## Background
An exhibition workshop equips science museums with performing figures. It needs a seated android exhibit figure: life-size, on its own bench, replaying stored performances to visitors behind a barrier. The face and hands should pass for human. The rest should be openly a machine, with its joints in view.

## Goals
- 42 separately commanded movements, spread over trunk, head, face, arms and fingers. The legs hold a pose set by hand.
- Waist: turn 20° each way, bow 20°, lean 10° to each side.
- Head: turn 45° and nod 20° each way.
- Arms: raise 75° forward and 50° sideways; elbows bend from 20° to 100°.
- Arms rise and the head turns at 75°/s.
- Each hand carries 0.2 kg.
- A camera looks out of each eye.
- The soft coverings of face and hands come off for cleaning without being cut.

## Constraints
- Three a year.
- Seat to crown 780 to 960 mm; shoulders 370 to 470 mm wide; seat 370 to 460 mm above the floor.
- At rest, the exhibit fits a floor area of 1.1 x 1.0 m.
- At most 40 kg for the figure and 80 kg with the bench.
- The bench also bears a 100 kg technician, seated anywhere between its supports.
- The floor takes M10 anchors. Loose dressing about 40 mm deep covers it and can carry no load.
- Services come from a separate control cabinet, up from under the bench: dry compressed air at 0.5 MPa, and 5 V DC. The figure may draw 2 W. No higher voltage may enter it.
- If a supply fails or a line breaks, trunk and arms must come down under control.
- Indoor use, eight hours a day, for six months between overhauls.

---

## What the figure must lift

I allow 14 kg above the waist, hoses included. If all of it stood 0.3 m ahead of the waist joint, the moment would be 14 × 9.81 × 0.3 = 41 N m. A straight, level arm with its 0.2 kg asks (1.1 × 0.15 + 0.6 × 0.40 + 0.4 × 0.60) × 9.81 = 6.3 N m at the shoulder. The dressing can't support the feet, so each leg hangs from its hip, with up to 13 N m.

## Moving 42 axes on 2 W

| Choice | Taken | Rejected |
|---|---|---|
| Drive | 37 air cylinders, 5 air vane actuators | Motors in the joints: one arm rising at 75°/s takes 6.3 × 1.31 = 8 W. Cables from motors below: over 360° of bends at a friction of 0.15, 39 % of the pull arrives |
| Waist bow and lean | Two 40 mm cylinders, shared by both axes | One cylinder for each axis: 628 N × 71 mm = 45 N m against 41, with hardly any reserve |
| Arm sideways | Cylinder pulling a pin along a slot | The 50 mm vane actuator: 3.7 N m against 5.8 |
| Legs | Clamped pivots | A welded pose can't be adjusted to the set |

Air drives every commanded axis without gears. The valves stay in the cabinet.

## Torque at the worst angle

| Axis | Needed, N m | Available, N m |
|---|---|---|
| Waist turn | 2.6, to bring 0.75 kg m² to 40°/s in 0.2 s | 363 N × 26.8 mm = 9.7 |
| Waist bow | 41 | 2 × 628 N × 71 mm = 89 |
| Waist lean | 14, one arm out | 36 |
| Arm forward, at 85° | 6.3 | 402 N × 25.7 mm = 10.3 |
| Arm sideways, level with shrug and lean | 5.8 | at least 363 N × 26 mm = 9.4 |
| Upper-arm twist | 2.0 | 3.7 |
| Elbow | 2.0 | 245 N × 17.5 mm = 4.3 |
| Wrist bend | 0.35 | 2 × 53 N × 8.4 mm = 0.89 |
| Finger, a quarter of the load at its tip | 0.07 | 36 N × 5.6 mm = 0.20 |
| Head nod | under 1 | 2 × 143 N × 29 mm = 8.3 |

A finger's middle joint is linked to its knuckle and bends along with it, so the whole load on one tip would ask about 0.26 N m. The fingers must share it, and their skin resists bending too.

## A waist that stays open to view

The trunk turns on a crossed roller ring, 95 mm outside, with a 35 mm bore. Above it a milled cross carries the bow and lean axes through one point, in four 12 x 24 mm flanged bearings. The two cylinders stand in front of it in the open belly. Together they bow the trunk; against each other they lean it. Pulling together, they load the cross with 2 × 572 + 137 N = 1.3 kN, or 0.65 kN a bearing. The lean ends on a urethane buffer 36 mm above the axis, with 36 N m / 36 mm = 1.0 kN. The bearings of the bow axis, 55 mm apart, take the same moment with 0.65 kN each, besides the trunk's weight.

## Shoulders packed round their own axes

Shoulders 420 mm wide leave little room beside the chest. Each yoke therefore turns on a hollow quill in two thin 45 x 58 mm bearings, and the sideways cylinder lies inside the quill. Its pin runs on four small ball bearings, so it rolls in both pairs of slots. A cylinder in the chest turns the quill through a 38 mm crank. The upper arm's twist runs in one crossed roller bearing: 2.43 kN × 14 mm = 34 N m of tilt capacity, where the arm asks about 5.

## Passing 82 tubes through a turning joint

Every actuator needs two tubes, and 41 of the 42 lie above the waist ring. The tubes rise through the hollow seat post and a bush of 29.4 mm bore in the ring. With the leads they fill about 70 % of it. That is tight, and a trial bundle must prove it. Behind the waist the loom divides, slides in two guides, and goes on to arms and neck. A free bight of 240 mm behind each shoulder takes up the arm's motion.

The head unplugs at two ten-way air couplings; it uses 18 ways. Six boards read the 42 position sensors, eight inputs each. Boards, two cameras and three lamps draw 180 + 160 + 30 = 370 mA.

## Pieces for three figures a year

This volume pays for no tooling except the skin moulds.

| Pieces | Material | Process, and what it asks |
|---|---|---|
| Bench timbers | oak | sawn and bored |
| Trestles | mild steel S235 | 45 x 8 flat, sawn and welded |
| Waist cross and fork, yokes, arm heads | aluminium 7075-T6 | milled; 5.2 mm radii in deep corners |
| Frame plates, arm plates, leg bones | aluminium 6061-T6 | laser-cut, then drilled in jigs |
| Twist spindles | stainless steel 303 | turned, keyway broached |
| Facetted plates | aluminium 5052-H32, 1.5 mm | laser-cut and folded, or left flat |
| Body shells, palms, skull frame | PA12 | powder-printed; shell walls of 2 to 4 mm, screw posts grown on |
| Eyes, lids, teeth, skull dome | resin | printed |
| Face and hand skins | silicone, 5 and 2 mm | moulded |

Bolted cheeks that carry bearings are located by dowels. Where the holes are open, they are reamed through both pieces, which then stay a set.

## Bench and hanging legs

Two timbers, each 182 x 110 mm, lie on flat bearers between steel legs. The worst case puts the technician above one trestle, midway between its legs. With free ends, the bearer would take 1.3 kN × 370 mm / 4 = 120 N m, and over 480 mm³ that is 250 MPa against a yield of 235. Its welded ends can take up to half of this moment, which still leaves too little margin under a person. Both bearers must be set on edge before anyone sits there: over 8 × 45² / 6 = 2700 mm³ the full moment makes 44 MPa, and a load test must confirm it.

At the hip, an M10 screw clamps the thigh bone against a block. At 20 kN and a friction of 0.15, on a 10 mm radius, it holds 30 N m against 13. An M6 screw 27 mm away adds to this and limits the adjustment to 12°. At the same friction the knee's clamp holds 15 N m against 3, and the ankle's 6 against 0.2.

## Building and opening it

Weld the trestles and screw on the timbers, then the seat and pelvis. Waist, chest frame, arms with hands, neck, head, breast and legs follow, and the coupler plate comes last. In each section the looms are laid, and its axes tested at low pressure, before covers and skins close it. Three screws release the breast and bare the chest boards. The face skin comes off after five screws, for skull dome, skull shell and ears. It sits on three studs and six magnets, so nothing is cut. A hand skin rolls off once its wrist ring is loosened.

## Check against the brief

| Target | Verdict |
|---|---|
| 42 movements | Met: 37 cylinders and 5 vane actuators, each with its own valve |
| Waist 20°, 20°, 10° | Met: 25°, 25°, 12° |
| Head 45°, 20° | Met: 50°, 25°; nod and open jaw together are held to 25° |
| Arms 75°, 50°; elbow 20° to 100° | Met: 85°, 60°; 15° to 115° |
| 75°/s | To be tested; set for 90°/s at the shoulder and 120°/s at the head |
| 0.2 kg in each hand | Met on torque if the fingers share it; finger skins to be tested |
| Eye cameras | Met: an 11 mm module in each eyeball |
| Removable coverings | Met: the face is held by studs and magnets, each hand skin by its wrist ring |
| Human face and hands, the rest a machine | Joints left in view; the likeness is to be judged on the first cast skins |
| Crown 780 to 960, shoulders 370 to 470, seat 370 to 460 mm | Met: 869, 420 (arms hanging) and 410 mm |
| Floor area 1.1 x 1.0 m | Met: 0.93 x 0.85 m |
| 40 and 80 kg | Estimated at 32 and 68.5 kg; to be weighed |
| 100 kg on the bench | Not met with flat bearers: 125 to 250 MPa; on edge 44 MPa, to be tested |
| Anchors and dressing | Met: four M10 anchors; the heels hang just above the dressing |
| 5 V, 2 W | Worked out at 1.85 W, if the boards' 180 mA covers their sensors too; to be measured, and the lamps dimmed if it comes out over 2 W |
| Controlled descent | Not met after a burst tube: 115°/s or more; supply failure to be tested |
| Six months' duty | Not shown: seals, looms and skins are to be tested over 182 × 8 = 1456 hours |

Descent is the weakest point, since there are no brakes. A 0.7 mm port passes about 0.38 mm² × 0.8 × 200 m/s = 61 cm³/s. After a burst tube, an arm can thus come down at 115°/s or more: slowed, but not gentle. Before release, each port that holds up trunk or arms, the upper-arm vane actuators' included, must get a built-in one-way restrictor, which lets air in as now but out more slowly. Tests with a cut tube must find its size for each axis, and the arms will also sink and twist more slowly in the show. For a failure of the air or the 5 V, the cabinet needs pilot check valves that hold the air in and then let it out slowly, so that trunk and arms sink.

Three more points need attention. The large twist spindles have only 1.0 mm of steel beyond their circlip groove, where DIN 471 asks 1.5 mm: bearing and groove must move 0.5 mm further from the actuator. The thin skull rim needs care until it is glued. The hole for the front air tube in each yoke root has no bush. This tube holds the arm out sideways, so the hole's edges must be rounded before it is threaded in, lest they chafe it through.

The model doesn't have these changes yet: its bearers still lie flat, its ports lack the one-way restrictors, its large twist spindles keep the short rim, and the edges of the front tube holes in the yoke roots aren't rounded.

design.py (build123d, millimetres) builds the pieces and their assembly, and ends with product, the parts list, where each made piece names the folder of its shop programs. Its other words: bodies: what moves as one, the first standing still; joins: how the copies of a body hold; joints: a tree, each at 0 in the pose drawn; stops: copies that meet at the end of a range; loops: pins that close a linkage; followers: pushed along until they touch; springs: their two ends; cables: drawn only; order: each copy with the way it comes from, and how far; show: about six seconds of the product at work; stands: false if it is held, hung or bolted down; mounted: what a wall, door or bench holds; bends: pressed aside as the other moves; limbs: a latch, tab or flap that bends as part of its piece; yearly: how many are made in a year; spec: the ratings, loads, sizes and flows of such a product; drives: what moves each axis; tools: tool points with their payload; tolerances: datums, sizes and fits that matter, by piece. Part 1 of 7:

FILE: design.py
"""Seated exhibition android: 42 air-driven axes in an aluminium skeleton, under silver plates and silicone skin, on a timber bench.

x is the figure's left, y its back, z up. Each piece is drawn in the coordinates of its link; those of the trunk count from the seat.
"""

import functools
import math
from bisect import bisect
from collections import defaultdict, namedtuple
from contextlib import contextmanager
from itertools import accumulate

from build123d import *


def polar(radius, angle, centre=(0, 0)):
    return (centre[0] + radius * math.cos(math.radians(angle)), centre[1] + radius * math.sin(math.radians(angle)))


def circle_of(count, diameter, start=0, centre=(0, 0)):
    return [polar(diameter / 2, start + 360 * k / count, centre) for k in range(count)]


def pair(*points):
    """The points, then their mirror images in reverse: a symmetric outline or hole pattern from its half."""
    return [*points, *((-p[0], *p[1:]) for p in reversed(points) if p[0])]


def ribbon(line, shift):
    """The corners of the band between a line and the same line shifted."""
    return [*line, *((u + shift[0], v + shift[1], *radius) for u, v, *radius in reversed(line))]


def crossing(a, reach_a, b, reach_b):
    """Where two levers from a and b meet, left of the line from a to b."""
    span = math.dist(a, b)
    return polar(reach_a, math.degrees(math.atan2(b[1] - a[1], b[0] - a[0]) + math.acos((reach_a**2 + span**2 - reach_b**2) / (2 * reach_a * span))), a)


def slope(a, b):
    return math.degrees(math.atan2(b[1] - a[1], b[0] - a[0]))


def ramp(value, start, end):
    return min(max((value - start) / (end - start), 0), 1)


# ---- Standard parts ----
CLEAR = {2: 2.4, 3: 3.4, 4: 4.5, 5: 5.5, 6: 6.6, 8: 9, 10: 11}  # ISO 273 clearance holes
COUNTERBORE = {3: 6, 4: 8, 5: 10, 6: 11}
PITCH = {2: 0.4, 3: 0.5, 4: 0.7, 5: 0.8, 6: 1, 8: 1.25, 10: 1.5, 16: 1.5}
CAP_HEAD = {2: 3.8, 3: 5.5, 4: 7, 5: 8.5, 6: 10, 8: 13, 10: 16}  # ISO 4762
BUTTON_HEAD = {3: 5.7, 4: 7.6, 5: 9.5, 6: 10.5, 8: 14}  # ISO 7380
WASHER, LARGE_WASHER = (8.4, 16, 1.6), (3.2, 9, 0.8)  # ISO 7089, ISO 7093
NUT = {3: (5.5, 2.4), 6: (10, 3)}  # ISO 4032, ISO 4035
Clip = namedtuple("Clip", "bundle reach hole")  # nylon P-clips; reach: from the bundle to the screw
SMALL_CLIP, P_CLIP, CLIP_WIDTH, CLIP_BAND = Clip(9.5, 11, 3.2), Clip(16, 14, 4.4), 10, 1.2
PAN_HEAD = {2.2: (4.2, 1.8), 2.9: (5.5, 2.4)}  # ISO 7049
PILOT = {2.2: 1.7, 2.9: 2.3}  # for tapping screws in nylon
SHOULDER = {4: (3, 4, 7, 2.5), 5: (4, 5, 8, 2.5), 6: (5, 7, 10, 3), 8: (6, 9, 12, 4), 12: (10, 10, 17, 5)}  # thread, its length, head, head height
Bearing = namedtuple("Bearing", "code bore outside width flange lip shoulder cheek shim", defaults=(0,) * 5)  # the shoulder that carries it, the plate it sits in, its shim's outside
F685 = Bearing("F685ZZ", 5, 11, 5, 12.5, 1, 6, 4, 8)
F688 = Bearing("F688ZZ", 8, 16, 5, 18, 1, 8, 6, 14)
F6901 = Bearing("F6901ZZ", 12, 24, 6, 26.5, 1.5, 10, 8, 18)
B686 = Bearing("686", 6, 13, 5)
B6803 = Bearing("6803", 17, 26, 5)
B6809 = Bearing("6809ZZ", 45, 58, 7)
CR208 = Bearing("CR208", 20, 36, 8)  # crossed rollers, for 34 N m of tilt
LEAD_IN, SHIM = 0.3, 0.2  # chamfer of reamed seats; shims under the pivot screws' heads are picked, 0 to 0.5, to take out the end play
BOND, PRESS = 0.02, 0.02  # thin bearing rings sit that loose, in retaining compound; pins sit that tight in aluminium
BONDED = {2: 2.05, 3: 3.05, 5: 5.05}  # the fitter opens the pin holes of printed pieces out with a hand reamer
E_CLIP = {2: (1.5, 4, 0.4), 3: (2.3, 6, 0.6), 6: (5, 11, 0.7)}  # DIN 6799, by its hinge pin: groove, outside, thickness
LOCATOR = {3: 8, 4: 10}  # lengths of the locating dowels, which stand half in each piece
AIR = 0.5  # working pressure, MPa
SHEET, BEND_RADIUS, BEND_K = 1.5, 1.5, 0.38  # faceted aluminium shells
WALL = 2.5  # printed covers

# Low-friction air cylinders, made to order with end bumpers and a potentiometer inside
# closed: eye to eye, rod in; barrel: from and to, measured from the rear eye; eye: pin, outside, width; ball: ball, neck, length
Ram = namedtuple("Ram", "bore stroke closed outside barrel rod eye ball grams orifice", defaults=(0,))  # orifices under 0.5 are left out

# Vane actuators with a potentiometer inside, and the spindle that each one turns
# seat: where the screws' heads bear in the housing; stops: the radius on which its two buffers stand, and the turn each way at which they are met
Vane = namedtuple("Vane", "outside length circle screw housing torque swing grams bearing seat stops")
LARGE_VANE = Vane(50, 40, 43, 4, 54, 3.7, 110, 190, CR208, 13, (21, 50))
SMALL_VANE = Vane(42, 32, 36, 3, 44, 1.0, 180, 105, B6803, 12, (18.5, 75))
VANE_SHAFT, VANE_PILOT = 8, 1.5
KEY, KEY_LENGTH, KEYWAY = 3, 16, 5.4  # DIN 6885; from the axis to the floor of the keyway
TWIST_HOUSING, TWIST_SEATS = 17, (4, 12)  # its length, and where the two ball bearings begin; the crossed roller ring lies between these
CIRCLIP = {17: (16.2, 1), 20: (19, 1.2)}  # DIN 471: groove, thickness
SPINDLE_FLANGE, SPINDLE_TOP = 30, 26
SPINDLE_SCREWS, SPINDLE_DOWELS = circle_of(4, 23, 45), pair((9.5, 0))
STOP_ARM, BUFFER_SEAT = (9, 22), 8  # the radius and height at which the spindle's stop pin begins; how deep the buffers' pins sit

# ---- Bench ----
SEAT = 410  # above the floor
TIMBER_LENGTH, TIMBER_WIDTH, TIMBER_DEPTH, TIMBER_GAP = 930, 182, 110, 6
BENCH_FRONT = -210
BENCH_BACK = BENCH_FRONT + 2 * TIMBER_WIDTH + TIMBER_GAP
FLAT_WIDTH, FLAT = 45, 8  # steel flat of the trestles
TRESTLE_X = 375
LEG_TOP, LEG_SCREWS = -3, (-24, -92)
TRESTLE_SCREWS = pair(*((TRESTLE_X, z) for z in LEG_SCREWS))
SOLE_ANCHORS = [(0, BENCH_FRONT + 50), (0, BENCH_BACK - 50)]  # M10 floor anchors
COACH_SCREW = (8, 60, 5.5)  # size, length, pilot
POST_AT, POST, POST_WALL, POST_TOP = (0, 24), 48.3, 3.2, 7  # hollow seat post
PANEL_DROP, PANEL, PANEL_SCREWS, PANEL_SCREW = 90, 4, pair((80, POST_AT[1])), 140  # coupler plate under the bench

# ---- Pelvis ----
SEAT_PLATE = 10
SEAT_SCREWS = pair((40, -70), (50, 66))
HIP_BLOCK_X, DECK_Z = (58, 78), (100, 110)
DECK_FRONT, DECK_BACK = -102, 84
DECK_SCREWS = [(68, -20), (68, 36)]
HIP = (10, 72)  # y, z of the clamped hip pivot
HIP_LOCK = (-6, 50)
WAIST_Y, WAIST_Z = 5, 230
YAW_AT = (0, WAIST_Y)
YAW_RING = (35, 66, 95, 15)  # crossed roller ring: bore, roller circle, outside, width
YAW_INNER_CIRCLE, YAW_OUTER_CIRCLE, YAW_LAND = 45, 83, 56
YAW_PILOT, YAW_PASSAGE = 2, 32  # depth of the ring's recess in the deck and of the spigots in its bore; their bore
YAW_RING_Z = (DECK_Z[1] - YAW_PILOT, DECK_Z[1] - YAW_PILOT + YAW_RING[3])
YAW_CRANK_Z, YAW_CRANK_PIN = (85, 93), polar(40, 20, YAW_AT)
YAW_ANCHOR = (22, -91)
YAW_RAM = Ram(32, 36, 93, 36, (12, 74), 10, (8, 17, 11.6), None, 230, 0.5)
YAW_LEVEL, YAW_POST = 66, 20  # the cylinder's middle; the posts that reach down to its eyes
FRONT_SCREWS = pair((22, 5), (10, 105))
HOOD_SCREWS = pair((17, 128), (17, 146))
BUTTOCK_SCREWS, SACRUM_SCREWS = [(27, 105), (39, 105)], pair((5, 105))
FLANK_SCREWS = [(WAIST_Y - 17, 170), (WAIST_Y + 17, 170)]
FRONT_PLATE = 8

# ---- Waist ----
# Its two cylinders stand in the open
TABLE_Z = (127, 137)
UPRIGHT_X, FORK_Y, UPRIGHT_BACK = (21, 29), (20, 28), WAIST_Y + 30  # the second from the pitch axis
CROSS = (2 * (UPRIGHT_X[0] - 0.5 + SHIM), 2 * (FORK_Y[0] - 0.5 + SHIM))
WAIST_PITCH, WAIST_ROLL = (-10, 25), (-12, 12)
WAIST_STOP, WAIST_BUFFER = 36, (8, 14, 2 * FORK_Y[0])  # the roll ends on a buffer in the fork, that far above the axis: 1030 N, 3.3 MPa
UPRIGHT_SCREWS = [(sum(UPRIGHT_X) / 2, WAIST_Y + y) for y in (-24, 24)]
UPRIGHT_DOWELS = [(sum(UPRIGHT_X) / 2, WAIST_Y + y) for y in (-10, 10)]
LUMBAR_SCREWS = [(sum(UPRIGHT_X) / 2, z) for z in (180, 200)]
# The stroke is what full pitch with full roll takes. Pitch alone ends on the cylinders' own bumpers, at -17 and 31 degrees, so that the bearings never bear their stall.
WAIST_RAM = Ram(40, 50.5, 102.1, 44, (14, 82), 12, (6, 24, 8), (18, 10, 20), 420, 0.7)
WAIST_LOW_BALL, WAIST_HIGH_BALL = (36, -55, 151), (27, -52, 288)
WAIST_LUG_TOP, WAIST_LUG_SCREWS = 159, pair((7, WAIST_LOW_BALL[1]))  # the barrels' rear faces lean over it at full pitch and roll
SPINE = (33, 39)  # the two chest plates lie between these y, in front and behind
FORK_SCREWS = pair((10, 309), (10, 327))
BOOT = (37, 32, 7, 0.4)  # outside, root, folds, wall: 6 long when folded flat, in a room of 7 at the least

# ---- Chest frame ----
SHOULDER_Y, SHOULDER_Z, SHRUG_X = -7, 517, 38
TIE_Z, TIE_SCREWS = (352, 372), pair((18, 362))
NECK_TIE_Z, NECK_TIE_SCREWS = (485, 495), pair((15, 490))
FORK_DOWEL, NECK_TIE_DOWEL = (0, 320), (7, 490)
BRACKET_SCREWS = [(0, 504), (0, 521)]
BREAST_HINGE, BREATH_ANCHOR, BREATH_PIN = (-55, 535), (-52, 470), (-80, 412)  # y, z
BREATH_RAM = Ram(16, 5, 64, 20, (9, 46), 6, (5, 11, 5.6), None, 45)
BACK_SCREWS = pair((22, 385), (22, 425))
SPINE_SCREWS, LOIN_SCREWS = [(0, 468), (0, 520)], [(0, 309), (0, 338)]
BOARD = (60, 22, 1.6)  # sensor board
BOARD_HOLES, BUS_PLUGS = pair((26.5, 0)), [(11.5, 7), (20, 7)]
SENSOR_PLUGS = [*((2.5 - 7 * k, 7) for k in range(5)), *((7 * k - 25.5, -7) for k in range(3))]  # JST SH, one for each lead
CHEST_BOARD_Z = (390, 416)
GUIDE_SCREWS, GUIDE_AT, GUIDE = [(45, 8), (45, -2)], (45, 28), (22, 4)  # the looms' guides; eye, thickness

# ---- Shoulder ----
COLLAR_X, COLLAR, COLLAR_LAND = (80, 120), 64, 55  # the housing of the pitch bearings, and its bore between them
COLLAR_BACK, CRANK_ROOM = 6, 49
COLLAR_ROWS = ((62, (-20, -10), (-20, 31), (-48, 31), (-53, 26), (-53, -2), (-48, -10)), (80, (-20, -21), (-20, 32), (-45, 32), (-52, 26), (-52, -12), (-44, -21)),
               (121, (-20, -35), (-20, 33), (-33, 33), (-37, 25), (-37, -26), (-33, -35)))
COLLAR_INSET, COLLAR_PLATE_SCREWS = ((83, -12, 2), (118, -8, 1.5), (86, 22, 2)), (((92, 26), 10), ((108, 26), 6), ((108, -26), 6))  # each screw, and how far out its head bears
SHRUG_PIN, SHRUG_ANCHOR = (88, 473), (78, 362)  # x, z
SHRUG_RAM = Ram(32, 17, 111, 36, (12, 62), 10, (8, 17, 11.6), None, 210, 0.6)  # without air the shoulder rests on its rear bumper
AXLE_HALF, AXLE_FLANGE, AXLE_CIRCLE, AXLE_PILOT = SPINE[0] - 1 + SHIM, (32, 4), 24, 12
COLLAR_CLIP = (88, 20)  # x, y of the screw of the arm loom's clip
BLADE_SCREWS = [(62, -14), (68, 18)]  # x, and z from the pitch axis
PITCH_CRANK_X, PITCH_CRANK, PITCH_MID = (69, 75), 38, 35  # the crank points forward at 35 degrees of pitch
PITCH_ANCHOR = (62, -40, 362)
PITCH_RAM = Ram(32, 70, 123, 36, (13, 103), 10, (5, 19, 6), (14, 8.5, 14), 300, 0.7)
QUILL_BORE, QUILL_LAND, QUILL_FLANGE = 35, 49, 56
CRANK_CIRCLE, QUILL_SCREWS = 50, circle_of(6, 40, 30)
CRANK_DOWELS = circle_of(2, CRANK_CIRCLE, 90)
ROOT_X, ROOT_HALF = (121, 131), 24
ROOT_SCREWS, ROOT_DOWELS = [(126, -25), (126, 0), (126, 22)], [(126, -18), (126, 15.5)]
ROLL_AT = (172, -26)  # x, and z from the pitch axis
ROLL_SLOT, ROLL_PIN, ROLL_TRACK = 12, B686.bore, B686.outside + 0.08  # lean of the arm head's slot when the arm hangs; the pin; the slots in which its four rollers run
ROLL_BARREL, ROLL_STROKE = (67, 121), 36
ROLL_NOSE, ROLL_NOSE_SCREWS, ROLL_PORT = 14, circle_of(3, 25, 90), (0, -12.5)  # pilot, screws and front port in the cylinder's face
ROLL_FLOAT = 0.4  # the pin floats that far each way across the rod, so that the yoke plates take all side thrust
YOKE_SLOT = (142, 142 + ROLL_STROKE)
CAP_PIVOT, CAP_PIN, CAP_DRIVE = (158, 23), (185, 18), (23, -3)  # the first on the yoke, the second on the cap, the last on the arm head
CAP_LINK = 10

# ---- Arm ----
ARM_FLANGE, ARM_WEB = -22, 11
DEEP_CORNER = 5.2  # inside corners that a long 10 mm cutter leaves
ARM_BLOCK_Z, ARM_HALF, ARM_PLATE = (-112, -88), 16, 6
ARM_SCREWS, ARM_DOWELS = pair((14, -99)), pair((14, -92.5))
ARM_SHELL_SCREWS = [(0, -120), (0, -172)]
ARM_PLATE_HOLES = [(y, -204 - 9 * k) for y in (-2, 16) for k in range(3)]  # each side of the slot above the elbow
ARM_STRIP_SCREWS, ARM_CLIP = [(0, -92), (0, -107)], (12, -106)
ELBOW, ELBOW_ANCHOR = (-14, -249), (0, -105)  # y, z
ELBOW_PIN = polar(28, 65)  # the crank of the elbow's cylinder
ELBOW_RAM = Ram(25, 45, 121, 30, (13, 83), 8, (6, 14, 8), None, 170, 0.5)  # its bumper ends the bend before the cuff meets the covers
ELBOW_ROWS = ((-272, (24, -38), (26.5, -30), (26.5, 18), (20, 29)), (-240, (25, -37), (27, -29), (27, 21), (21, 30)), (-212, (22, -27), (29, -16), (29, 20), (22, 30)), (-184, (21, -27), (29, -15), (29, 17), (21, 28)))
ELBOW_COVER = ((-40, -190), (40, -190), (40, -226), (14, -254, 30), (-10, -271, 16), (-36, -252, 16), (-19, -219, 10), (-40, -195))
ELBOW_COVER_SCREWS, ELBOW_SLOT = [(-8, -198), (2, -233)], ((7, -197), (8, -220), 7)
ELBOW_FLANGE, CUFF_FLOOR, CUFF_WINDOW = (-25, -18), 2, (17, 32)  # the last under the arm: from the axis, and its length
FOREARM = 240  # elbow to wrist
FOREARM_FLANGE_Z, FOREARM_BONE, FOREARM_ROOT_SCREWS = (-91, -85), 10, [(0, -6), (0, 4)]
FOREARM_BOARD_Z, FOREARM_EDGE, FOREARM_COVER_SCREWS = -139, 9, [(0, -176), (0, -200)]
WRIST_ANCHOR, WRIST_BALL, TILT_Z = (9, -13, -102), (7, -13, -3), -10
WRIST_RAM = Ram(12, 22, 130, 15, (7, 50), 3, (3, 9.4, 3), (7, 4.6, 8), 32)
WRIST_CROSS, WRIST_GAP, WRIST_HALF = 9, 0.1, 9  # its depth; its play on the bone; half its width
WRIST_BEND, WRIST_TILT = 40, 15  # each way
WRIST_SPUR, WRIST_STOP = (13, 4), (4, 11)  # length and half height of the cross's spurs; the pin that they meet when the hand hangs, and its lever

# The pose: pitch, roll, twist, elbow, forearm twist, wrist bend, wrist tilt
ARM_POSE = {"left": (1, 3, 14, 81, 3, 22, -6), "right": (7, 10, 33, 81, -38, 21, -12)}

# ---- Hand: -z toward the fingers, -y its back, the left thumb toward -x ----
KNUCKLE = (-3, -90)  # y, z
FINGER_X = {"index": -27, "middle": -9, "ring": 9, "little": 27}
FINGER_LENGTH = {"index": 76, "middle": 83, "ring": 76, "little": 64, "thumb": 64}
FINGER_SWING, FINGER_REST, THUMB_REST = 70, 15, 20  # how far they are bent at rest
FINGER_POSE = {"left": {"index": 12, "middle": 17, "ring": 20, "little": 18, "thumb": 0}, "right": {"index": -6, "middle": -2, "ring": -4, "little": -9, "thumb": 0}}  # from there
THUMB_AT, THUMB_TURN = (-41, 19, -62), (8, 26, -40)  # its knuckle; lowered, spread and rolled
THUMB_BEAM = ((-7, -0.8, 1), (5, -0.8, 1), (5, -9.5, 1), (-7, -9.5, 5))  # from there: the section of the beam behind its cylinder,
THUMB_WEB, THUMB_WEB_Y = ((2, 20), (9, 24, 8), (28, 24), (34, 34), (30, 48), (2, 39)), (-9.5, -3)  # and the web that joins the beam to the palm's back and middle rib
FINGER_CRANK, FINGER_ANCHOR = polar(7, -20), (7, 38)  # y, z from the knuckle
FINGER_RAM = Ram(10, 9, 33.6, 12, (5, 25), 3, (2, 5, 3.6), None, 9)
# Both its ports are barbs on the rear face, toward the wrist; a passage in a rib of the barrel feeds the front end
FINGER_PORTS, FINGER_RIB, BARB = pair((3.8, 4.4)), 1.8, (1.5, 3.5, 0.6)  # the barb, for tube 1.8 x 1.2: across, long, bore
HUB = 5  # half width of a finger's hub
MIDDLE_JOINT, BONE_NECK, LONG_BONE, SHORT_BONE = 36, 43, 70, 57  # along the finger; the end joints, and the thumb's, are fixed
BONE_PEG = (3.4, 2.6)  # radii at neck and end
LINK_ROOT, LINK_TIP, FINGER_LINK = polar(4.6, -121), polar(3.9, 18), 1  # from the knuckle and from the middle joint: the crossed link that bends it; its thickness
TONGUE = (0.7, 2.3)  # to each side of the link
FINGER_CURL = ((0, 12), (0.12, 20), (0.35, 30), (0.55, 56), (0.8, 72), (1, 78))  # share of the length, angle below the back of the hand
FINGER_ROOT = ((-26, 4.5, 0, 1), (-18, 6, 0, -0.6), (-10, 7.4, 0, -2.4), (-2, 8.4, 0, -3), (6, 8.5, 0, -1.7), (14, 8.3, 0, -0.6), (22, 8, 0, 0), (29, 8.1, 0, 0))  # from the knuckle, radius, off the bone in x and y
THUMB_ROOT = ((-56, 6, 4, 8), (-47, 12, 2, 9), (-36, 15, 1, 8.5), (-22, 15.5, 0, 5.5), (-7, 14.5, 0, 2), (6, 12.5, 0, 0.5), (18, 9.6, 0, 0))
FINGER_GIRTH = ((0, 8.3), (0.24, 7.5), (0.42, 6.9), (0.58, 6.9), (0.73, 6.5), (0.86, 5.9), (0.94, 4.6), (0.985, 2.8), (1, 1.2))  # share of the length beyond the middle joint, radius
THUMB_GIRTH = ((0.45, 8.8), (0.62, 8), (0.78, 7.8), (0.9, 6.8), (0.96, 5.1), (0.99, 3), (1, 1.2))  # share of its length, radius
GLOVE, THUMB_CURL = 2, 0.25
CUFF, CUFF_END, CUFF_BEND, HEEL_HOOP = 1, 17, (-17, 3), (-22, -18)  # its wall and its end under the wrist ring; where it bends with the wrist; the hoop that backs it
CUFF_BEAD, CUFF_NIP = (1.5, 3), 0.75  # height and length of the bead inside its end, which lies in a groove of the spigot; the wall as the ring squeezes it
PALM_ROWS = ((-108, -29, 29, -1, 7, 3), (-100, -34.5, 34.5, -7.5, 12, 3.8), (-89, -38.5, 38.5, -13.5, 14, 4), (-70, -39.5, 39.5, -15.5, 17, 3.4), (-48, -37.5, 38, -17.5, 21, 3.1),
             (-26, -29, 29, -20, 22, 2.4), (-12, -23, 23, -22, 21, 2), (-3, -24, 24, -24, 23, 2), (4, -25.7, 25.7, -25.7, 25.7, 2), (20, -25.7, 25.7, -25.7, 25.7, 2))
FOREARM_ROWS = ((-224, -25, 25, -25, 24, 2), (-205, -25.5, 25.5, -25, 23, 2.1), (-170, -28.5, 28.5, -27.5, 25, 2.1), (-125, -32.5, 32.5, -31, 30, 2),
                (-95, -33, 33, -32, 32, 2), (-74, -31, 31, -31, 31, 2))
WRIST_RING_Z, WRIST_SPIGOT, RING_SCREW, RING_SLIT = (-233, -219), (21.8, 24.6), (30, -226), 3
RING_RIB = (0.6, 2)  # height and width of the rib that snaps into a groove of the spigot, twice as deep
HAND_SOCKET = (11, -8.5, -32)  # of the lead that carries the five fingers' sensors; their tubes push onto the cylinders' own barbs

# ---- Neck: from the top of its spindle ----
HEAD_POSE = (-20, -1, -4)  # yaw, pitch, roll
NECK_BASE, NECK_GAP = 19, 13  # its height; from the middle to each cheek of the cross joint
NECK_CROSS = 2 * (NECK_GAP - 1 + SHIM)
NECK_PIVOT = (-28, 121)  # y, z
NECK_CHEEK_SCREWS, SLEEVE_SCREW, NAPE_SCREWS = [(-20, 5), (-20, 14), (-1.5, 14.5)], (-14, 36), pair((5, 5))
NECK_CHEEK_DOWELS = [(-13.5, 4), (-0.5, 8.5)]
NECK_PITCH, NECK_ROLL = 25, 15  # each way
LEAN_STOP, LEAN_BUFFER = -20, (5, 10, 25)  # the roll ends on a buffer between the fork's tails, that far under the axis: 250 N, 2 MPa
NECK_LOW_BALL, NECK_HIGH_BALL = (20, 16, 12), (17, 36, 16)  # the second from the pivot
# As at the waist, a nod alone ends on the cylinders' own bumpers: at -31 and 33 degrees, with the chin clear of the throat.
NECK_RAM = Ram(20, 40, 104, 24, (11, 75), 6, (4, 16, 5), (12, 7, 14), 95)
SLEEVE_ROWS = ((-2, -38, 38, -34, 36, 2.8), (30, -40, 40, -39, 37, 2.8), (65, -42, 42, -44, 34, 2.7), (92, -42, 42, -48, 31.5, 2.6), (122, -39, 39, -49, 27.5, 2.6))
SLEEVE_HEIGHT = 111  # the skull and its loom clips pass over it when the head leans back and aside
SLEEVE_TOP = ((60, SLEEVE_HEIGHT), (1, SLEEVE_HEIGHT, 8), (-11, 92, 14), (-21, 85, 8), (-29, 66, 10), (-44, 58, 10), (-60, 58))  # it rises behind the jaw, over the cylinders' rods
THROAT = pair((16, 10, 8), (47, 46, 10), (47, 70), (20, 58, 40))
THROAT_SEAM = ribbon(pair((50, 66), (20, 53, 40)), (0, -1.2))  # under its rim
NAPE_ROWS = ((-8, -46, 46, -52, 50, 2), (16, -47, 47, -56, 58, 2), (38, -54, 54, -66, 69, 1.9), (66, -51, 51, -56, 47, 2.4), (86, -46.5, 46.5, -52, 37, 2.6), (116, -43.5, 43.5, -52, 32.5, 2.6))
NAPE, NAPE_SIDE = pair((10, -2, 10), (27, 35, 12), (46, 46, 10), (70, 46), (70, 70), (32, 88, 20), (22, 112, 10)), ((90, -10), (20, -10), (20, 38, 10), (-6, 47, 6), (-6, 60, 6), (14, 86, 20), (14, 120), (90, 120))

# ---- Head: from the neck's pivot ----
# Skull frame and the drives of eyes, lids, brow
FORK_BRIDGE, FORK_TOP, SKULL_SCREWS = 16, 24, [(0, -6), (0, 16)]
HEAD_ROWS = ((-45, -10, 10, -82, -66, 2), (-40, -25, 25, -91, -44, 2.1), (-28, -41, 41, -95, -12, 2.2), (-12, -54, 54, -96, 20, 2.25), (5, -63, 63, -97, 46, 2.3),
             (25, -69, 69, -97, 64, 2.35), (48, -72, 72, -95, 78, 2.35), (70, -75, 75, -94, 87, 2.35), (95, -77, 77, -95, 92, 2.35), (120, -75, 75, -92, 90, 2.3),
             (145, -66, 66, -81, 80, 2.2), (165, -51, 51, -63, 64, 2.1), (180, -30, 30, -37, 40, 2), (186.5, -8, 8, -9, 12, 2))
FACE_RELIEF = (  # x, z, spread in x and z, height
    (0, 63, 9, 13, 4), (0, 48, 10.5, 12, 10), (4, 33, 9.5, 10, 11.5), (14, 28, 6.5, 6.5, 6.5),  # bridge, ridge, tip and wing of the nose
    (0, 112, 50, 34, 4), (26, 85, 25, 10, 4), (27, 64, 17, 11, -4.5), (36, 34, 18, 17, 4.5),  # forehead, brow, eye socket, cheek
    (0, 12, 24, 12, 3.5), (0, 15, 3.5, 6, -1.2), (7, 5.5, 11, 4, 3.6), (0, -4.5, 17, 5, 7), (0, 1, 22, 1.8, -3), (25, 1, 6, 6, -1.5), (0, -29, 20, 11, 5))  # lips, mouth corner, chin
FACE_BONES = (((47, -69, 38), (70, -28, 58), 12, 5), ((56, -56, 14), (66, -26, 32), 13, -1.5), ((62, -58, 82), (72, -32, 86), 12, -1.2),  # from, to, spread, height: cheekbone, the hollow under it, temple,
              ((24, -76, -35), (50, -22, -15), 11, 4), ((55, -16, -6), (63, -4, 16), 10, 2.5))  # the jaw's edge and its angle
FACE_SKIN, FACE_SHELL = 5, 2.6
HAIRLINE = ((-52, 200), (-44, 168, 30), (-12, 104, 30), (14, 82, 14), (16, 22, 20), (0, -8, 12), (-22, -22, 20), (-46, -52))  # y, z: where the skin ends
DOME_LINE = ((-30, 200), (-18, 166, 20), (34, 134, 30), (56, 64, 14), (100, 50))
DOME_FACETS, DOME_CUT, DOME_WALL = (16, 45), 3, 5.5  # rows and facets round the head; how deep they are cut
SKULL_TUCK, SKULL_EDGE = (16, (50, 80), 0.24), ((-60, 10), (27, 10, 1), (27, 22, 1), (130, 22))  # behind that y, between these heights, the skull draws in by that share; its lower edge
EAR_AT, EAR_FLARE, EAR_INSERT = (72, -6, 47), 28, (-9, 44)
EAR_ROWS = ((-30, -1.5, 1.5, -5, 0, 2), (-26, -3.5, 3.5, -10, 6, 2.2), (-10, -4, 4, -14, 13, 2.4), (10, -4, 4, -15, 19, 2.4), (24, -3.5, 3.5, -10, 17, 2.2), (30, -1.5, 1.5, 0, 8, 2))
MOUTH_Z, MOUTH_HALF = 1, 21
EYE, EYE_X, EYEBALL, LID_GAP = (-75, 65), 31.5, 12, 0.5
EYE_LEVEL, EYE_CRANK, EYE_ANCHOR = -4.3, (-7.5, 1), 43  # the yaw cylinders, from the eye's centre
EYE_LEVER, LID_X, LID_LEVER, COMB_PIN = (0, 11), 13, polar(11, 68), (42, 11)
LID_EDGE = 159  # its angle when open: shut, it lies behind the skin's lower lid
EYE_CAMERA = (11, 5)
MICRO_RAM = Ram(6, 9, 37.6, 8.5, (4.5, 26), 2.5, (2, 4.4, 3), None, 5)
JAW_HINGE, JAW_PIN, JAW_ANCHOR, JAW_X = (-14, 14), (-36, 13), (-36, 47), 44
JAW_RAM = Ram(16, 9, 33.6, 18, (5, 25), 4, (2, 5, 3.6), None, 20)
JAW_TOP, PALATE, MOUTH_BACK, TEETH = -8, 9, -60, (35, -54, 7.5)  # the teeth's arch: radius, centre, height
EYE_BUSH = (2.03, 3, 3)
HEAD_COUPLING, HEAD_CLIP_Z = (20, 62), 23  # y, z: both lie on the outside of each side wall, so that a finished loom lifts off sideways with its plug
SKULL_RIM = (-4, 4.5, 86)  # before and behind the hairline; where it ends over the ears
PULLER = (10, 22, 3, 6)  # pin cylinder: barrel, its length, rod, stroke
BROW_AT, BROW_Z, CORNER_AT, CORNER_FRONT = (0, -64), (90, 97), (28, 15), -62
SKULL_WALL, SKULL_FRONT, SKULL_BACK = (31, 34), -48, 30
CAMERA_SOCKET = (18, SKULL_BACK - 3, 93.5)
FACE_SCREWS = pair((30, 31), (30, 116))
FACE_STUDS = ((0, -90.5, 40, 0, -7), (30, -74.2, 135, 29, -29), (-30, -74.2, 135, -29, -29))  # the skin buttons onto the shell behind nose and forehead
# What moves the skin holds it by ring magnets, on steel keepers in the skin, so that the face peels off; a peg through both takes the shear
MAGNET, KEEPER, KEEPER_HOLES = (3, 8, 2), (15, 1), circle_of(6, 11)
BROW_HOLD, MOUTH_HOLD, CHIN_HOLD = (19, -88.2, 94.5, 9, -3), (31, -85.2, 16, 27, 3), (18, -87.3, -18, 19, 5)
SHELL_SCREWS, DOME_SCREW, DOME_SEAT = pair((28, 31)), (0, 67), 58
SKULL_VENT = (36, 43, 3.5)  # across the back of the head: half its length, height, width
HEAD_BOARD_Z = (48, 86)
TEMPLE = ((-25, 143, 3), (-5, 107, 25), (17, 89, 10), (47, 78, 3), (36, 112, 30), (25, 128, 20))
TEMPLE_SEAM = ribbon(((-8, 133), (21, 124, 16), (31, 110, 20), (39, 88)), (-1.2, -1.2))
LAMP, BROW_LAMP, EAR_LAMP, EAR_LAMP_TURN = (5, 6), (0, -89, 79), (66.5, 29.5, 50), 30  # across and long; where their tips lie

# ---- Trunk plates: a plate's place is x, y, z, turn, tilt ----
CHEST_PLATE_AT, BELLY_PLATE_AT, MIDRIFF_AT = (0, -95.5, 465, -5, -12), (0, -108, 375, 12, 16), (0, -108, 390, 0, 15)
MIDRIFF_CREASE = 20
BELLY_SCREWS = [(36, -44), (71, -20)]
WEB = ((-74, 546), (-86, 468), (-94, 440), (-94, 375), (-86, 345), (-75, 312), (-75, 293))  # the breastbone's front, y and z
WEB_THICK = 4
STERNUM = pair((7, 486, 1), (9, 497, 4), (25, 523, 4), (27, 546, 2))
CLASP_Z, CLASP_SCREWS, CLASP = 301, pair((20, 301)), 3
PEC_ROWS = ((352, -35, 102, -105, 22, 2.5), (376, -35, 110, -114, 22, 2.5), (403, -35, 114, -119, 22, 2.5), (435, -35, 112, -115, 22, 2.5), (472, -35, 104, -103, 22, 2.5))
PEC = ((12, 385, 4), (17, 398, 8), (17, 432, 12), (27, 442, 8), (55, 449, 25), (68, 464, 4), (118, 465), (118, 398), (88, 375, 25), (60, 370, 40), (36, 360, 6))
PEC_SIDE = ((-130, 350), (-66, 350), (-66, 440, 20), (-83, 470), (-130, 470))
PEC_SCREWS = [(30, 388), (66, 412)]
RIB_ROWS = ((290, -88, 88, -85, 50, 2.7), (325, -106, 106, -89, 55, 2.7), (370, -120, 120, -86, 60, 2.7), (425, -123, 123, -78, 60, 2.7))
RIB = ((-37, 298, 2), (-21, 321, 30), (4, 343, 60), (28, 368, 60), (48, 398, 60), (86, 418, 4), (86, 368, 20), (54, 338, 60), (20, 313, 60), (-8, 299, 30))  # seen at 45 degrees
FLANK_FIELD = ((-54, 150), (-52, 236, 20), (-36, 272, 50), (-10, 297, 50), (16, 306, 3), (27, 256, 60), (32, 200), (32, 150))  # sunk between the bands along its edges
FLANK_LOUVRES = [((-12 + 5 * k, 196 + 15 * k), (16 + k, 206 + 15 * k), 5) for k in range(4)]
RIB_SEAT, RIB_TAB, RIB_SCREWS = -66, 6, [(48, 307), (68, 319)]
# A hoop behind the pectorals carries the bands' upper ends
RIB_HOOP_Z, RIB_HOOP_X, RIB_HOOP_SCREWS = (371, 383), 105, [(-29, 377), (-13, 377)]
RIB_HOOP = ((0, -93), (72, -93, 30), (RIB_HOOP_X, -54, 30), (RIB_HOOP_X, -8, 2), (RIB_HOOP_X - 6, -8, 2), (RIB_HOOP_X - 6, -35, 10), (93, -54, 20), (66, -81, 20), (0, -81))
FLANK_ROWS = ((155, -72, 72, -84, 66, 3), (215, -76, 76, -84, 62, 3), (262, -88, 88, -78, 58, 2.8), (300, -101, 101, -72, 56, 2.7), (345, -110, 110, -70, 56, 2.7))
FLANK = ((-85, 162), (-85, 222), (-56, 282, 60), (-20, 313, 60), (22, 328, 5), (40, 260, 60), (50, 215), (50, 162))
FLANK_PLAN = ((56, -56), (72, -80), (130, -110), (130, 70), (76, 60), (56, 36))
FLANK_WINDOW = ((-50, 182, 3), (-48, 230, 10), (-14, 280, 3), (-6, 262, 6), (-30, 222, 10), (-36, 182, 3))
FLANK_HOLES = [(40 - 3 * k, 224 + 16 * k) for k in range(5)]  # a row along the rear edge
BACK_GAP, SPINE_GAP, LOIN_GAP, LUMBAR_GAP = 25, 20, 25, 35
BLADE_ROWS = (  # round the pitch axis, from the lower tip over the shoulder: the feet of both skirts, outer edge, outer lobe, crease, the ridge at the neck, inner edge
    (-48, (38, 30), (98, 30), (98, 100), (84, 107), (68, 110), (52, 112), (38, 108)),
    (-22, (38, 30), (104, 30), (104, 70), (86, 79), (70, 81), (52, 84), (38, 80)),
    (5, (38, 30), (114, 30), (114, 62), (94, 73), (76, 75), (53, 79), (38, 74)),
    (35, (49, 30), (123, 30), (123, 60), (98, 77), (81, 79), (64, 83), (49, 74)),
    (65, (72, 30), (125, 30), (125, 59), (104, 75), (93, 71), (86, 73), (72, 60)),  # the ridge bows outward: in a shrug it clears the nape plate of the turned neck
    (95, (67, 30), (125, 30), (125, 54), (98, 70), (87, 64), (78, 69), (67, 56)),
    (122, (58, 30), (123, 30), (123, 53), (95, 63), (83, 59), (68, 66), (58, 56)),
    (146, (58, 30), (117, 30), (117, 52), (95, 58), (82, 56), (68, 59), (58, 53)))
BLADE = ((52, -74, 5), (30, -34), (30, 100), (130, 100), (130, 14), (102, -2, 20), (80, -50, 60))
BLADE_ROOM = (54, 34.5)  # its skirts end behind the chest frame and over the collar, and clear crank and yoke as they turn
CAP_ROWS = ((-68, 120, 210, -32, 32, 2.6), (-40, 110, 209, -42, 42, 2.7), (0, 105, 204, -45, 45, 2.7), (25, 100, 193, -43, 43, 2.7), (42, 100, 172, -35, 35, 2.5), (51, 108, 152, -20, 20, 2.2))
CAP = ((158, 60), (151, 14, 10), (186, -10, 40), (199, -32, 60), (203, -63), (230, -63), (230, 60))  # its inner edge stays off the yoke cover with the arm right out
CAP_TIP, CAP_LUG = pair((20, -62, 24), (58, 0), (58, 58)), 10  # the first seen from the side
YOKE_COVER = ((125.5, 30), (125.5, 34.5, 1), (134, 34.5, 20), (143, 32, 1), (143, 30))  # x, z

# ---- Pelvis shells ----
# Three layers at each hip: the buttock, the crest that laps over it, and a cap that turns with the thigh
BUTTOCK_ROWS = ((12, (30, -10), (104, -10), (104, 56), (72, 87), (30, 90)), (84, (14, -10), (134, -10), (132, 62), (84, 101), (14, 104)),
                (168, (14, -10), (120, -10), (116, 58), (78, 93), (14, 97)))
BUTTOCK_SIDE = ((120, 14), (44, 14, 4), (56, 60, 40), (46, 112, 30), (23, 134, 6), (26, 164, 4), (120, 164))
BUTTOCK_REAR = ((36, 0), (20, 84, 6), (20, 108, 6), (44, 170), (150, 170), (150, 0))
CREST_ROWS = ((108, -20, 143, -90, 104, 3), (150, -20, 137, -86, 106, 3), (190, -20, 127, -74, 96, 2.8), (228, -20, 119, -60, 80, 2.6))
CREST = ((-34, 150, 6), (-30, 186, 20), (12, 222, 5), (50, 204, 60), (110, 190), (110, 174), (78, 168, 20), (56, 116, 3), (30, 142, 40))
CREST_WINDOWS = (((-18, 160, 2), (-16, 180, 3), (6, 200, 2), (10, 158, 3)), ((24, 190, 2), (44, 176, 3), (48, 146, 2), (24, 160, 3)))
CREST_RIM, CREST_INNER, CREST_SCREWS = ((-27, 154, 4), (-24, 183, 14), (12, 213, 3), (54, 184, 10), (55, 130, 2), (32, 149, 40)), 84, [(68, 0), (68, 16)]
HIP_CAP_ROWS = ((26, -52, 46, 22, 128, 2.8), (42, -51, 44, 24, 126, 2.7), (53, -43, 38, 32, 117, 2.5), (58, -30, 31, 44, 102, 2.3))  # from the middle of the leg
HIP_CAP_SCREWS, HIP_BOSS = [(-24, 62), (-18, 90)], (40, 22)
HIP_CAP_SEAMS = (((-60, 96), (-20, 108, 50), (30, 106, 40), (52, 92)), ((-40, 14), (-32, 44, 20), (0, 40, 30), (24, 16)))
BUTTOCK_GAP = 10
HOOD_Z, HOOD_FACE = (116, 166), -118

# ---- Legs: hip, knee and ankle are set by hand, and clamped by their pivot screws ----
# The bones under the shells, with their stops
LEG_X, BONE, PIVOT_PLAY = 88, 20, 0.2
KNEE, SHIN = (-378, 55), 387
LEG_POSE = {"left": (22, 13), "right": (21, 6)}  # how far the shank slants forward, and the sole upward
HIP_RANGE, KNEE_RANGE, ANKLE_RANGE = (0, 12), (10, 40), (-25, 0)  # the thigh raised off the seat; the shank's slant; the sole against the shank
HIP_STOP, HIP_WASHER = 12, 3  # the hole whose sides the lock screw meets at the ends of that range; the thick washer over it
KNEE_LUG, ANKLE_LUG = (20, 27, -22, 2), (16, 24, -104, -76)  # each runs in a notch of the other bone: its radii and angles
THIGH_Z, THIGH_SCREWS, THIGH_TOP_SCREWS = (40, 98), [(-167, 66), (-228, 69), (-312, 60)], [(-262, 90), (-130, 90)]
THIGH_ROWS = ((-334, -42, 42, 33, 116, 3.8), (-290, -48, 48, 28, 128, 3.6), (-220, -54, 54, 22, 141, 3.5), (-140, -57, 57, 16, 147, 3.5), (-50, -57, 57, 13, 146, 3.5))
THIGH_SIDE = ((-327, 0), (-327, 97, 5), (-290, 103, 80), (-225, 110, 200), (-160, 115, 200), (-66, 120, 6), (-58, 70, 40), (-62, 0))
THIGH_GROIN = ((-70, -340), (-70, -133), (-24, -133, 20), (4, -50), (70, -50), (70, -340))  # from above: the inner side ends before the pelvis
THIGH_WAVE, THIGH_STEP = ((-322, 62), (-288, 89, 40), (-232, 86, 40), (-200, 100, 40), (-84, 111)), 2  # the edge of the raised side panel
THIGH_VENTS = (((-189, 85), (-183, 88), 8), ((-129, 71), (-117, 76), 8), ((-211, 60), (-205, 60), 7), ((-292, 53), (-256, 53), 9), ((-122, 46), (-84, 46), 8), ((-96, 84), (-82, 88), 7))
THIGH_TOP_ROWS = ((-346, (33, 80), (33, 102), (15, 111), (0, 112)), (-290, (44, 85), (44, 111), (22, 128), (0, 130)), (-225, (50, 90), (50, 121), (26, 143), (0, 146)),
                  (-160, (53, 95), (53, 127), (29, 150), (0, 153)), (-100, (53, 100), (53, 130), (29, 149), (0, 152)), (-44, (47, 100), (47, 127), (27, 139), (0, 141)))
THIGH_TOP = ((-344, 98), (-290, 105, 80), (-225, 112, 200), (-160, 117, 200), (-46, 123), (-46, 170), (-344, 170))
THIGH_TOP_PLAN = ((-60, -350), (-60, -135), (-42, -135, 6), (-12, -66, 20), (36, -50, 8), (60, -78), (60, -350))
KNEE_GAP, KNEE_CHEEK, KNEE_SCREWS = 27, 4, [(-336, 50), (-336, 80)]
KNEE_DISC, ANKLE_DISC = (36, 7, 4.5), (36, 7, 3.5)  # across, thick, under the screw's head
KNEE_CAP_AT, KNEE_CAP_SCREWS = (0, -35, 36, 0, -45), [(0, -8), (0, 18)]
SHIN_ROWS = ((4, (16, -54), (35, -34), (35, 14), (16, 30)), (-112, (16, -43), (36, -23), (36, 18), (16, 36)),
             (-185, (15, -34), (37, -5), (37, 22), (16, 40)), (-374, (10, -14), (20, -5), (21, 14), (10, 24)))
SHIN_SEAM = ((14, -184, 30), (20, -280, 200), (11, -371))  # where shin and calf meet
SHIN_SIDE = ((-60, -18), (-50, -18), (-33, -3, 2), (-14, -3, 2), (-10, -15, 4), (10, -15, 6), (22, -36, 6), (45, -36), (45, -62), (22, -78, 10), (10, -130, 60), *SHIN_SEAM, (-60, -371))
SHIN_SCREWS, SHIN_SEAT = [*pair((6, -32)), (0, -104), *pair((6, -122)), (0, -144)], 7  # the bone's edge lies that far under the front face
SHIN_VENTS = (((23, -46), (30, -58), (31, -76), (24, -66)), ((25, -80), (31, -88), (31, -106), (26, -99)), ((26, -176), (29, -192), (21, -266), (22, -194)))  # from the front
SHIN_SIDE_VENT = ((10, -262), (14, -282), (4, -352), (5, -286))
CALF_ROWS = ((-375, -21, 21, -8, 28, 2.6), (-300, -27.5, 27.5, -12, 45, 2.6), (-230, -35, 35, -16, 62, 2.6), (-165, -43, 43, -18, 73, 2.6), (-105, -46, 46, -20, 69, 2.7), (-48, -42, 42, -20, 46, 3))
CALF_SIDE = ((90, -58), (34, -52, 4), (8, -96, 60), (0, -140, 60))
CALF_SCREWS, CALF_SCOOP = [(32, -155), (26, -262)], ((38, -64, 1), (17, -96, 50), (9, -150, 0.5), (28, -104, 60))
SOLE, FOOT_CHEEK, ANKLE_HUB, CHEEK_SCREWS, FOOT_SCREWS = -52, 3, 14, pair((10, -38)), [(-38, -33), (-62, -35)]
FOOT_ROWS = ((-90, (33, -46), (38, -36), (20, -23)), (-55, (31, -51), (36, -39), (19, -17)), (-22, (28, -52), (32, -41), (20, -14)), (0, (26, -52), (30, -42), (22, -22)), (28, (24, -52), (28, -43), (20, -27)))
TOE_ROWS = ((-152, (3, -39), (5, -36), (2, -33)), (-140, (13, -41), (17, -37), (6, -28)), (-116, (28, -44), (33, -37), (13, -21)), (-92, (33, -46), (38, -36), (18, -21)))
TOE_CREASE, TOE_SCREWS, TOE_Z = pair((13, -90), (9, -112, 4), (1, -124), (1, -156)), [(0, -99), (0, -111)], (-40, -30)
HEEL_ROWS = ((29, -28, 28, -54, -24, 3.2), (42, -27, 27, -54, -25, 3), (53, -21, 21, -53, -31, 2.6), (59, -10, 10, -50, -39, 2.2))
INSTEP_AT, INSTEP_SCREWS, INSTEP_BOLT, HEEL_SCREW = (0, -37, -13, 0, -81), [(0, -38)], (0, -27, -8, 0, -62), (0, SOLE + 9)

# ---- Services ----
# Air and signals come up from couplers under the bench
COUPLER, COUPLER_FLANGE, COUPLERS, COUPLER_SCREWS, SOCKET_AT = 38, 58, circle_of(3, 70, 90), (-24.5, 24.5), (48, 32)
# The head is unplugged at two ten-way air couplings; its leads, and those of the hands, have plugs of their own
COUPLING, COUPLING_SPIGOT, COUPLING_SCREW = (40, 12, 12), (3, 5), 16  # each half: length, thickness, height; the O-ring spigot of a way; from the middle to a fixing screw
COUPLING_WAYS = [(5 * k, COUPLING[1] / 2 + y) for k in range(-2, 3) for y in (-2.5, 2.5)]
LEAD_SOCKET, LEAD_PLUG = (12.2, 4.4, 8), (10.5, 3.2, 5)  # wire to wire, seven poles at 1.25: width, thickness, length


# ---- Drawing aids ----
X, Y, Z = Vector(1, 0, 0), Vector(0, 1, 0), Vector(0, 0, 1)
WAY = {"X": X, "Y": Y, "Z": Z}


def across(axis, at):
    """The sketch plane square to an axis. Its coordinates are y, z (X), x, z (Y) or x, y (Z)."""
    return {"X": Plane.YZ.offset(at), "Y": Plane.XZ.offset(-at), "Z": Plane.XY.offset(at)}[axis]


def facing(at, way):
    """A place whose z axis points along way."""
    return Plane(at, z_dir=way).location


def box(u0, u1, v0, v1, radius=0):
    return [(u0, v0, radius), (u1, v0, radius), (u1, v1, radius), (u0, v1, radius)]

def outline(points):
    """A face through corners (u, v) or (u, v, radius)."""
    ends = []
    for before, here, after in zip([points[-1], *points], points, [*points[1:], points[0]]):
        p, radius = Vector(*here[:2]), here[2] if len(here) > 2 else 0
        a, b = (Vector(*before[:2]) - p).normalized(), (Vector(*after[:2]) - p).normalized()
        half = math.acos(max(-1, min(1, a.dot(b)))) / 2
        back = radius / math.tan(half)
        ends.append([p + a * back, p + (a + b).normalized() * (radius / math.sin(half) - radius), p + b * back] if radius else [p])
    edges = []
    for corner, following in zip(ends, [*ends[1:], ends[0]]):
        if len(corner) == 3:
            edges.append(Edge.make_three_point_arc(*corner))
        if (following[0] - corner[-1]).length > 1e-6:
            edges.append(Edge.make_line(corner[-1], following[0]))
    return Face(Wire(edges))


def lever(*eyes):
    """A face wrapped round circles (u, v, radius), listed anticlockwise."""
    normals = []
    for a, b in zip(eyes, [*eyes[1:], eyes[0]]):
        normals.append(math.degrees(math.atan2(b[1] - a[1], b[0] - a[0]) - math.acos((a[2] - b[2]) / math.dist(a[:2], b[:2]))))
    edges = []
    for k, (eye, following) in enumerate(zip(eyes, [*eyes[1:], eyes[0]])):
        start, sweep = normals[k - 1], (normals[k] - normals[k - 1]) % 360
        edges.append(Edge.make_three_point_arc(*(polar(eye[2], start + sweep * f, eye) for f in (0, 0.5, 1))))
        edges.append(Edge.make_line(polar(eye[2], normals[k], eye), polar(following[2], normals[k], following)))
    return Face(Wire(edges))


def disc(u, v, diameter):
    return Face(Wire.make_circle(diameter / 2, Plane((u, v, 0))))


def slot(a, b, width):
    return lever((*a, width / 2), (*b, width / 2))


def sector(centre, inner, outer, start, end):
    near, far = ([polar(radius, angle, centre) for angle in (start, (start + end) / 2, end)] for radius in (inner, outer))
    return Face(Wire([Edge.make_three_point_arc(*far), Edge.make_line(far[2], near[2]), Edge.make_three_point_arc(*near[::-1]), Edge.make_line(near[0], far[0])]))


def bar(axis, start, end, shape):
    """The solid that a face or a list of corners sweeps along an axis."""
    return Solid.extrude(across(axis, start) * (shape if isinstance(shape, Face) else outline(shape)), WAY[axis] * (end - start))


def pad(axis, start, end, *shapes):
    """Extrudes sketches along an axis and adds them to the part in hand."""
    add([bar(axis, start, end, shape) for shape in shapes])


def pocket(axis, start, end, *shapes):
    add([bar(axis, start, end, shape) for shape in shapes], mode=Mode.SUBTRACT)


def trim(axis, start, end, shape):
    add(bar(axis, start, end, shape), mode=Mode.INTERSECT)


def holes(axis, start, end, diameter, spots):
    pocket(axis, start, end, *(disc(*spot[:2], diameter) for spot in spots))


def seats(axis, start, end, diameter, spots, through=True):
    """Reamed holes for bearings and pins, with a lead-in at each mouth."""
    radius, lead = diameter / 2, math.copysign(LEAD_IN, end - start)
    far = [(radius, end - lead), (radius + LEAD_IN, end)] if through else [(radius, end)]
    bore = Solid.revolve(Plane.XZ * outline([(0, start), (radius + LEAD_IN, start), (radius, start + lead), *far, (0, end)]), 360, Axis.Z)
    add([facing(across(axis, 0).from_local_coords(spot), WAY[axis]) * bore for spot in spots], mode=Mode.SUBTRACT)


def dowel_holes(axis, face, size, spots, tight=True):
    """Blind reamed holes for locating dowels; axis: "+X", "-Z" and so on, the way that the face looks."""
    seats(axis[1], face, face - int(axis[0] + "1") * (LOCATOR[size] / 2 + 1), size - PRESS if tight else size + BOND, spots, False)


def screw_holes(axis, face, seat, end, size, spots):
    """Clearance holes from face to end, counterbored down to seat."""
    holes(axis, face, end, CLEAR[size], spots)
    holes(axis, face, seat, COUNTERBORE[size], spots)


def turned(*points):
    """Revolves a half section (radius, z) about z and adds it to the part in hand."""
    revolve(Plane.XZ * outline(points), Axis.Z)


def rod(a, b, diameter):
    a, b = Vector(a), Vector(b)
    return Solid.make_cylinder(diameter / 2, (b - a).length, Plane(a, z_dir=b - a))


def other_hand(part):
    with BuildPart() as twin:
        add(part.mirror(Plane.YZ), clean=False)
    return twin.part


# ---- Folded sheet ----
# A panel's corners run clockwise. A flange stands on one edge of its panel: head and tail list its corners as (inset, height) from
# the start and the end of that edge; cuts are drawn from the start of the edge. The sheet's inner face is z = 0, and flanges fold down.
Flange = namedtuple("Flange", "edge angle head tail cuts flanges flipped", defaults=((), (), False))
Panel = namedtuple("Panel", "corners cuts flanges", defaults=((), ()))


def opposite(flange, edge):
    """The same flange, mirrored, on another edge."""
    last = len(flange.head) + len(flange.tail)
    return Flange(edge, flange.angle, flange.tail, flange.head, flange.cuts, [opposite(f, last - f.edge) for f in flange.flanges], not flange.flipped)


def facets(panel, folded=Location(), flat=Location()):
    """Each facet's face, its place folded and in the flat, and the bends (length, angle, place folded, place in the flat)."""
    face = outline(panel.corners)
    faces, bends = [(face.cut(*panel.cuts) if panel.cuts else face, folded, flat)], []
    for flange in panel.flanges:
        a, b = (Vector(*panel.corners[k % len(panel.corners)][:2]) for k in (flange.edge, flange.edge + 1))
        length, edge = (b - a).length, Plane(a, x_dir=b - a, z_dir=Z).location
        corners = [(0, 0), *flange.head, *((length - p[0], *p[1:]) for p in reversed(flange.tail)), (length, 0)]
        cuts = [cut.mirror(Plane.YZ.offset(length / 2)) if flange.flipped else cut for cut in flange.cuts]
        fold = Pos(0, 0, -BEND_RADIUS) * Rot(-flange.angle, 0, 0) * Pos(0, 0, BEND_RADIUS)
        allowance = math.radians(abs(flange.angle)) * (BEND_RADIUS + BEND_K * SHEET)
        more = facets(Panel(corners, cuts, flange.flanges), folded * edge * fold, flat * edge * Pos(0, allowance, 0))
        faces, bends = faces + more[0], bends + [(length, flange.angle, folded * edge, flat * edge * Pos(0, allowance / 2, 0))] + more[1]
    return faces, bends


def folded(panel):
    faces, bends = facets(panel)
    with BuildPart() as sheet:
        for face, place, _ in faces[:1]:
            extrude(face.faces()[0], SHEET, dir=Z)
        for (length, angle, edge, _), (face, place, _) in zip(bends, faces[1:]):
            add(edge * Solid.revolve(Plane.XZ * outline(box(0, length, 0, SHEET)), angle, Axis((0, 0, -BEND_RADIUS), -X)))
            add(place * Solid.extrude(face.faces()[0], Z * SHEET))
    return sheet.part


def plate_at(x, y, z, turn=0, tilt=0):
    """The inner face of a plate that looks forward, is then tipped downward by tilt, and turned about z."""
    return Pos(x, y, z) * Rot(0, 0, turn) * Rot(90 + tilt, 0, 0)


def screw_cuts(spots, size=3):
    return [disc(*spot, CLEAR[size]) for spot in spots]


def holes_under(plate, spots, depth=11, diameter=3):
    """Holes for the screws of a plate."""
    add([plate_at(*plate) * bar("Z", -depth, 0, disc(*spot, diameter)) for spot in spots], mode=Mode.SUBTRACT)


# ---- Sculpted bodies ----
def superellipse(angle, power):
    c, s = math.cos(angle), math.sin(angle)
    return math.copysign(abs(c) ** (2 / power), c), math.copysign(abs(s) ** (2 / power), s)


def blend(rows, count):
    """Rows at even steps, on curves that pass through the given ones and never overshoot them."""
    steps = [math.hypot(b[0] - a[0], max(abs(v - u) for u, v in zip(a[1:5], b[1:5]))) for a, b in zip(rows, rows[1:])]
    rates = [[(v - u) / h for u, v in zip(a, b)] for a, b, h in zip(rows, rows[1:], steps)]
    slopes = [rates[0], *([2 * p * q / (p + q) if p * q > 0 else 0 for p, q in zip(a, b)] for a, b in zip(rates, rates[1:])), rates[-1]]
    out = []
    for i in range(count):
        s, k = i * sum(steps) / (count - 1), 0
        while k < len(steps) - 1 and s > steps[k]:
            s, k = s - steps[k], k + 1
        t, h = s / steps[k], steps[k]
        out.append([(1 + 2 * t) * (1 - t) ** 2 * a + t * (1 - t) ** 2 * h * p + t * t * (3 - 2 * t) * b + t * t * (t - 1) * h * q
                    for a, b, p, q in zip(rows[k], rows[k + 1], slopes[k], slopes[k + 1])])
    return out


def ring(row, count, seam):
    """Points at even steps round one row: (height, u0, u1, v0, v1, fullness); 2 is an ellipse, 4 nearly square."""
    height, u0, u1, v0, v1, power = row
    fine = [superellipse(math.radians(seam + k), power) for k in range(361)]
    fine = [Vector(height, (u0 + u1 + (u1 - u0) * c) / 2, (v0 + v1 + (v1 - v0) * s) / 2) for c, s in fine]
    run = [0, *accumulate((b - a).length for a, b in zip(fine, fine[1:]))]
    spots = [(bisect(run, s := run[-1] * k / count) - 1, s) for k in range(count)]
    return [fine[i] + (fine[i + 1] - fine[i]) * ((s - run[i]) / (run[i + 1] - run[i])) for i, s in spots]


def skinned(rings):
    return Solid.make_loft([Wire(Edge.make_spline(points, periodic=True, parameters=list(range(len(points) + 1)))) for points in rings])
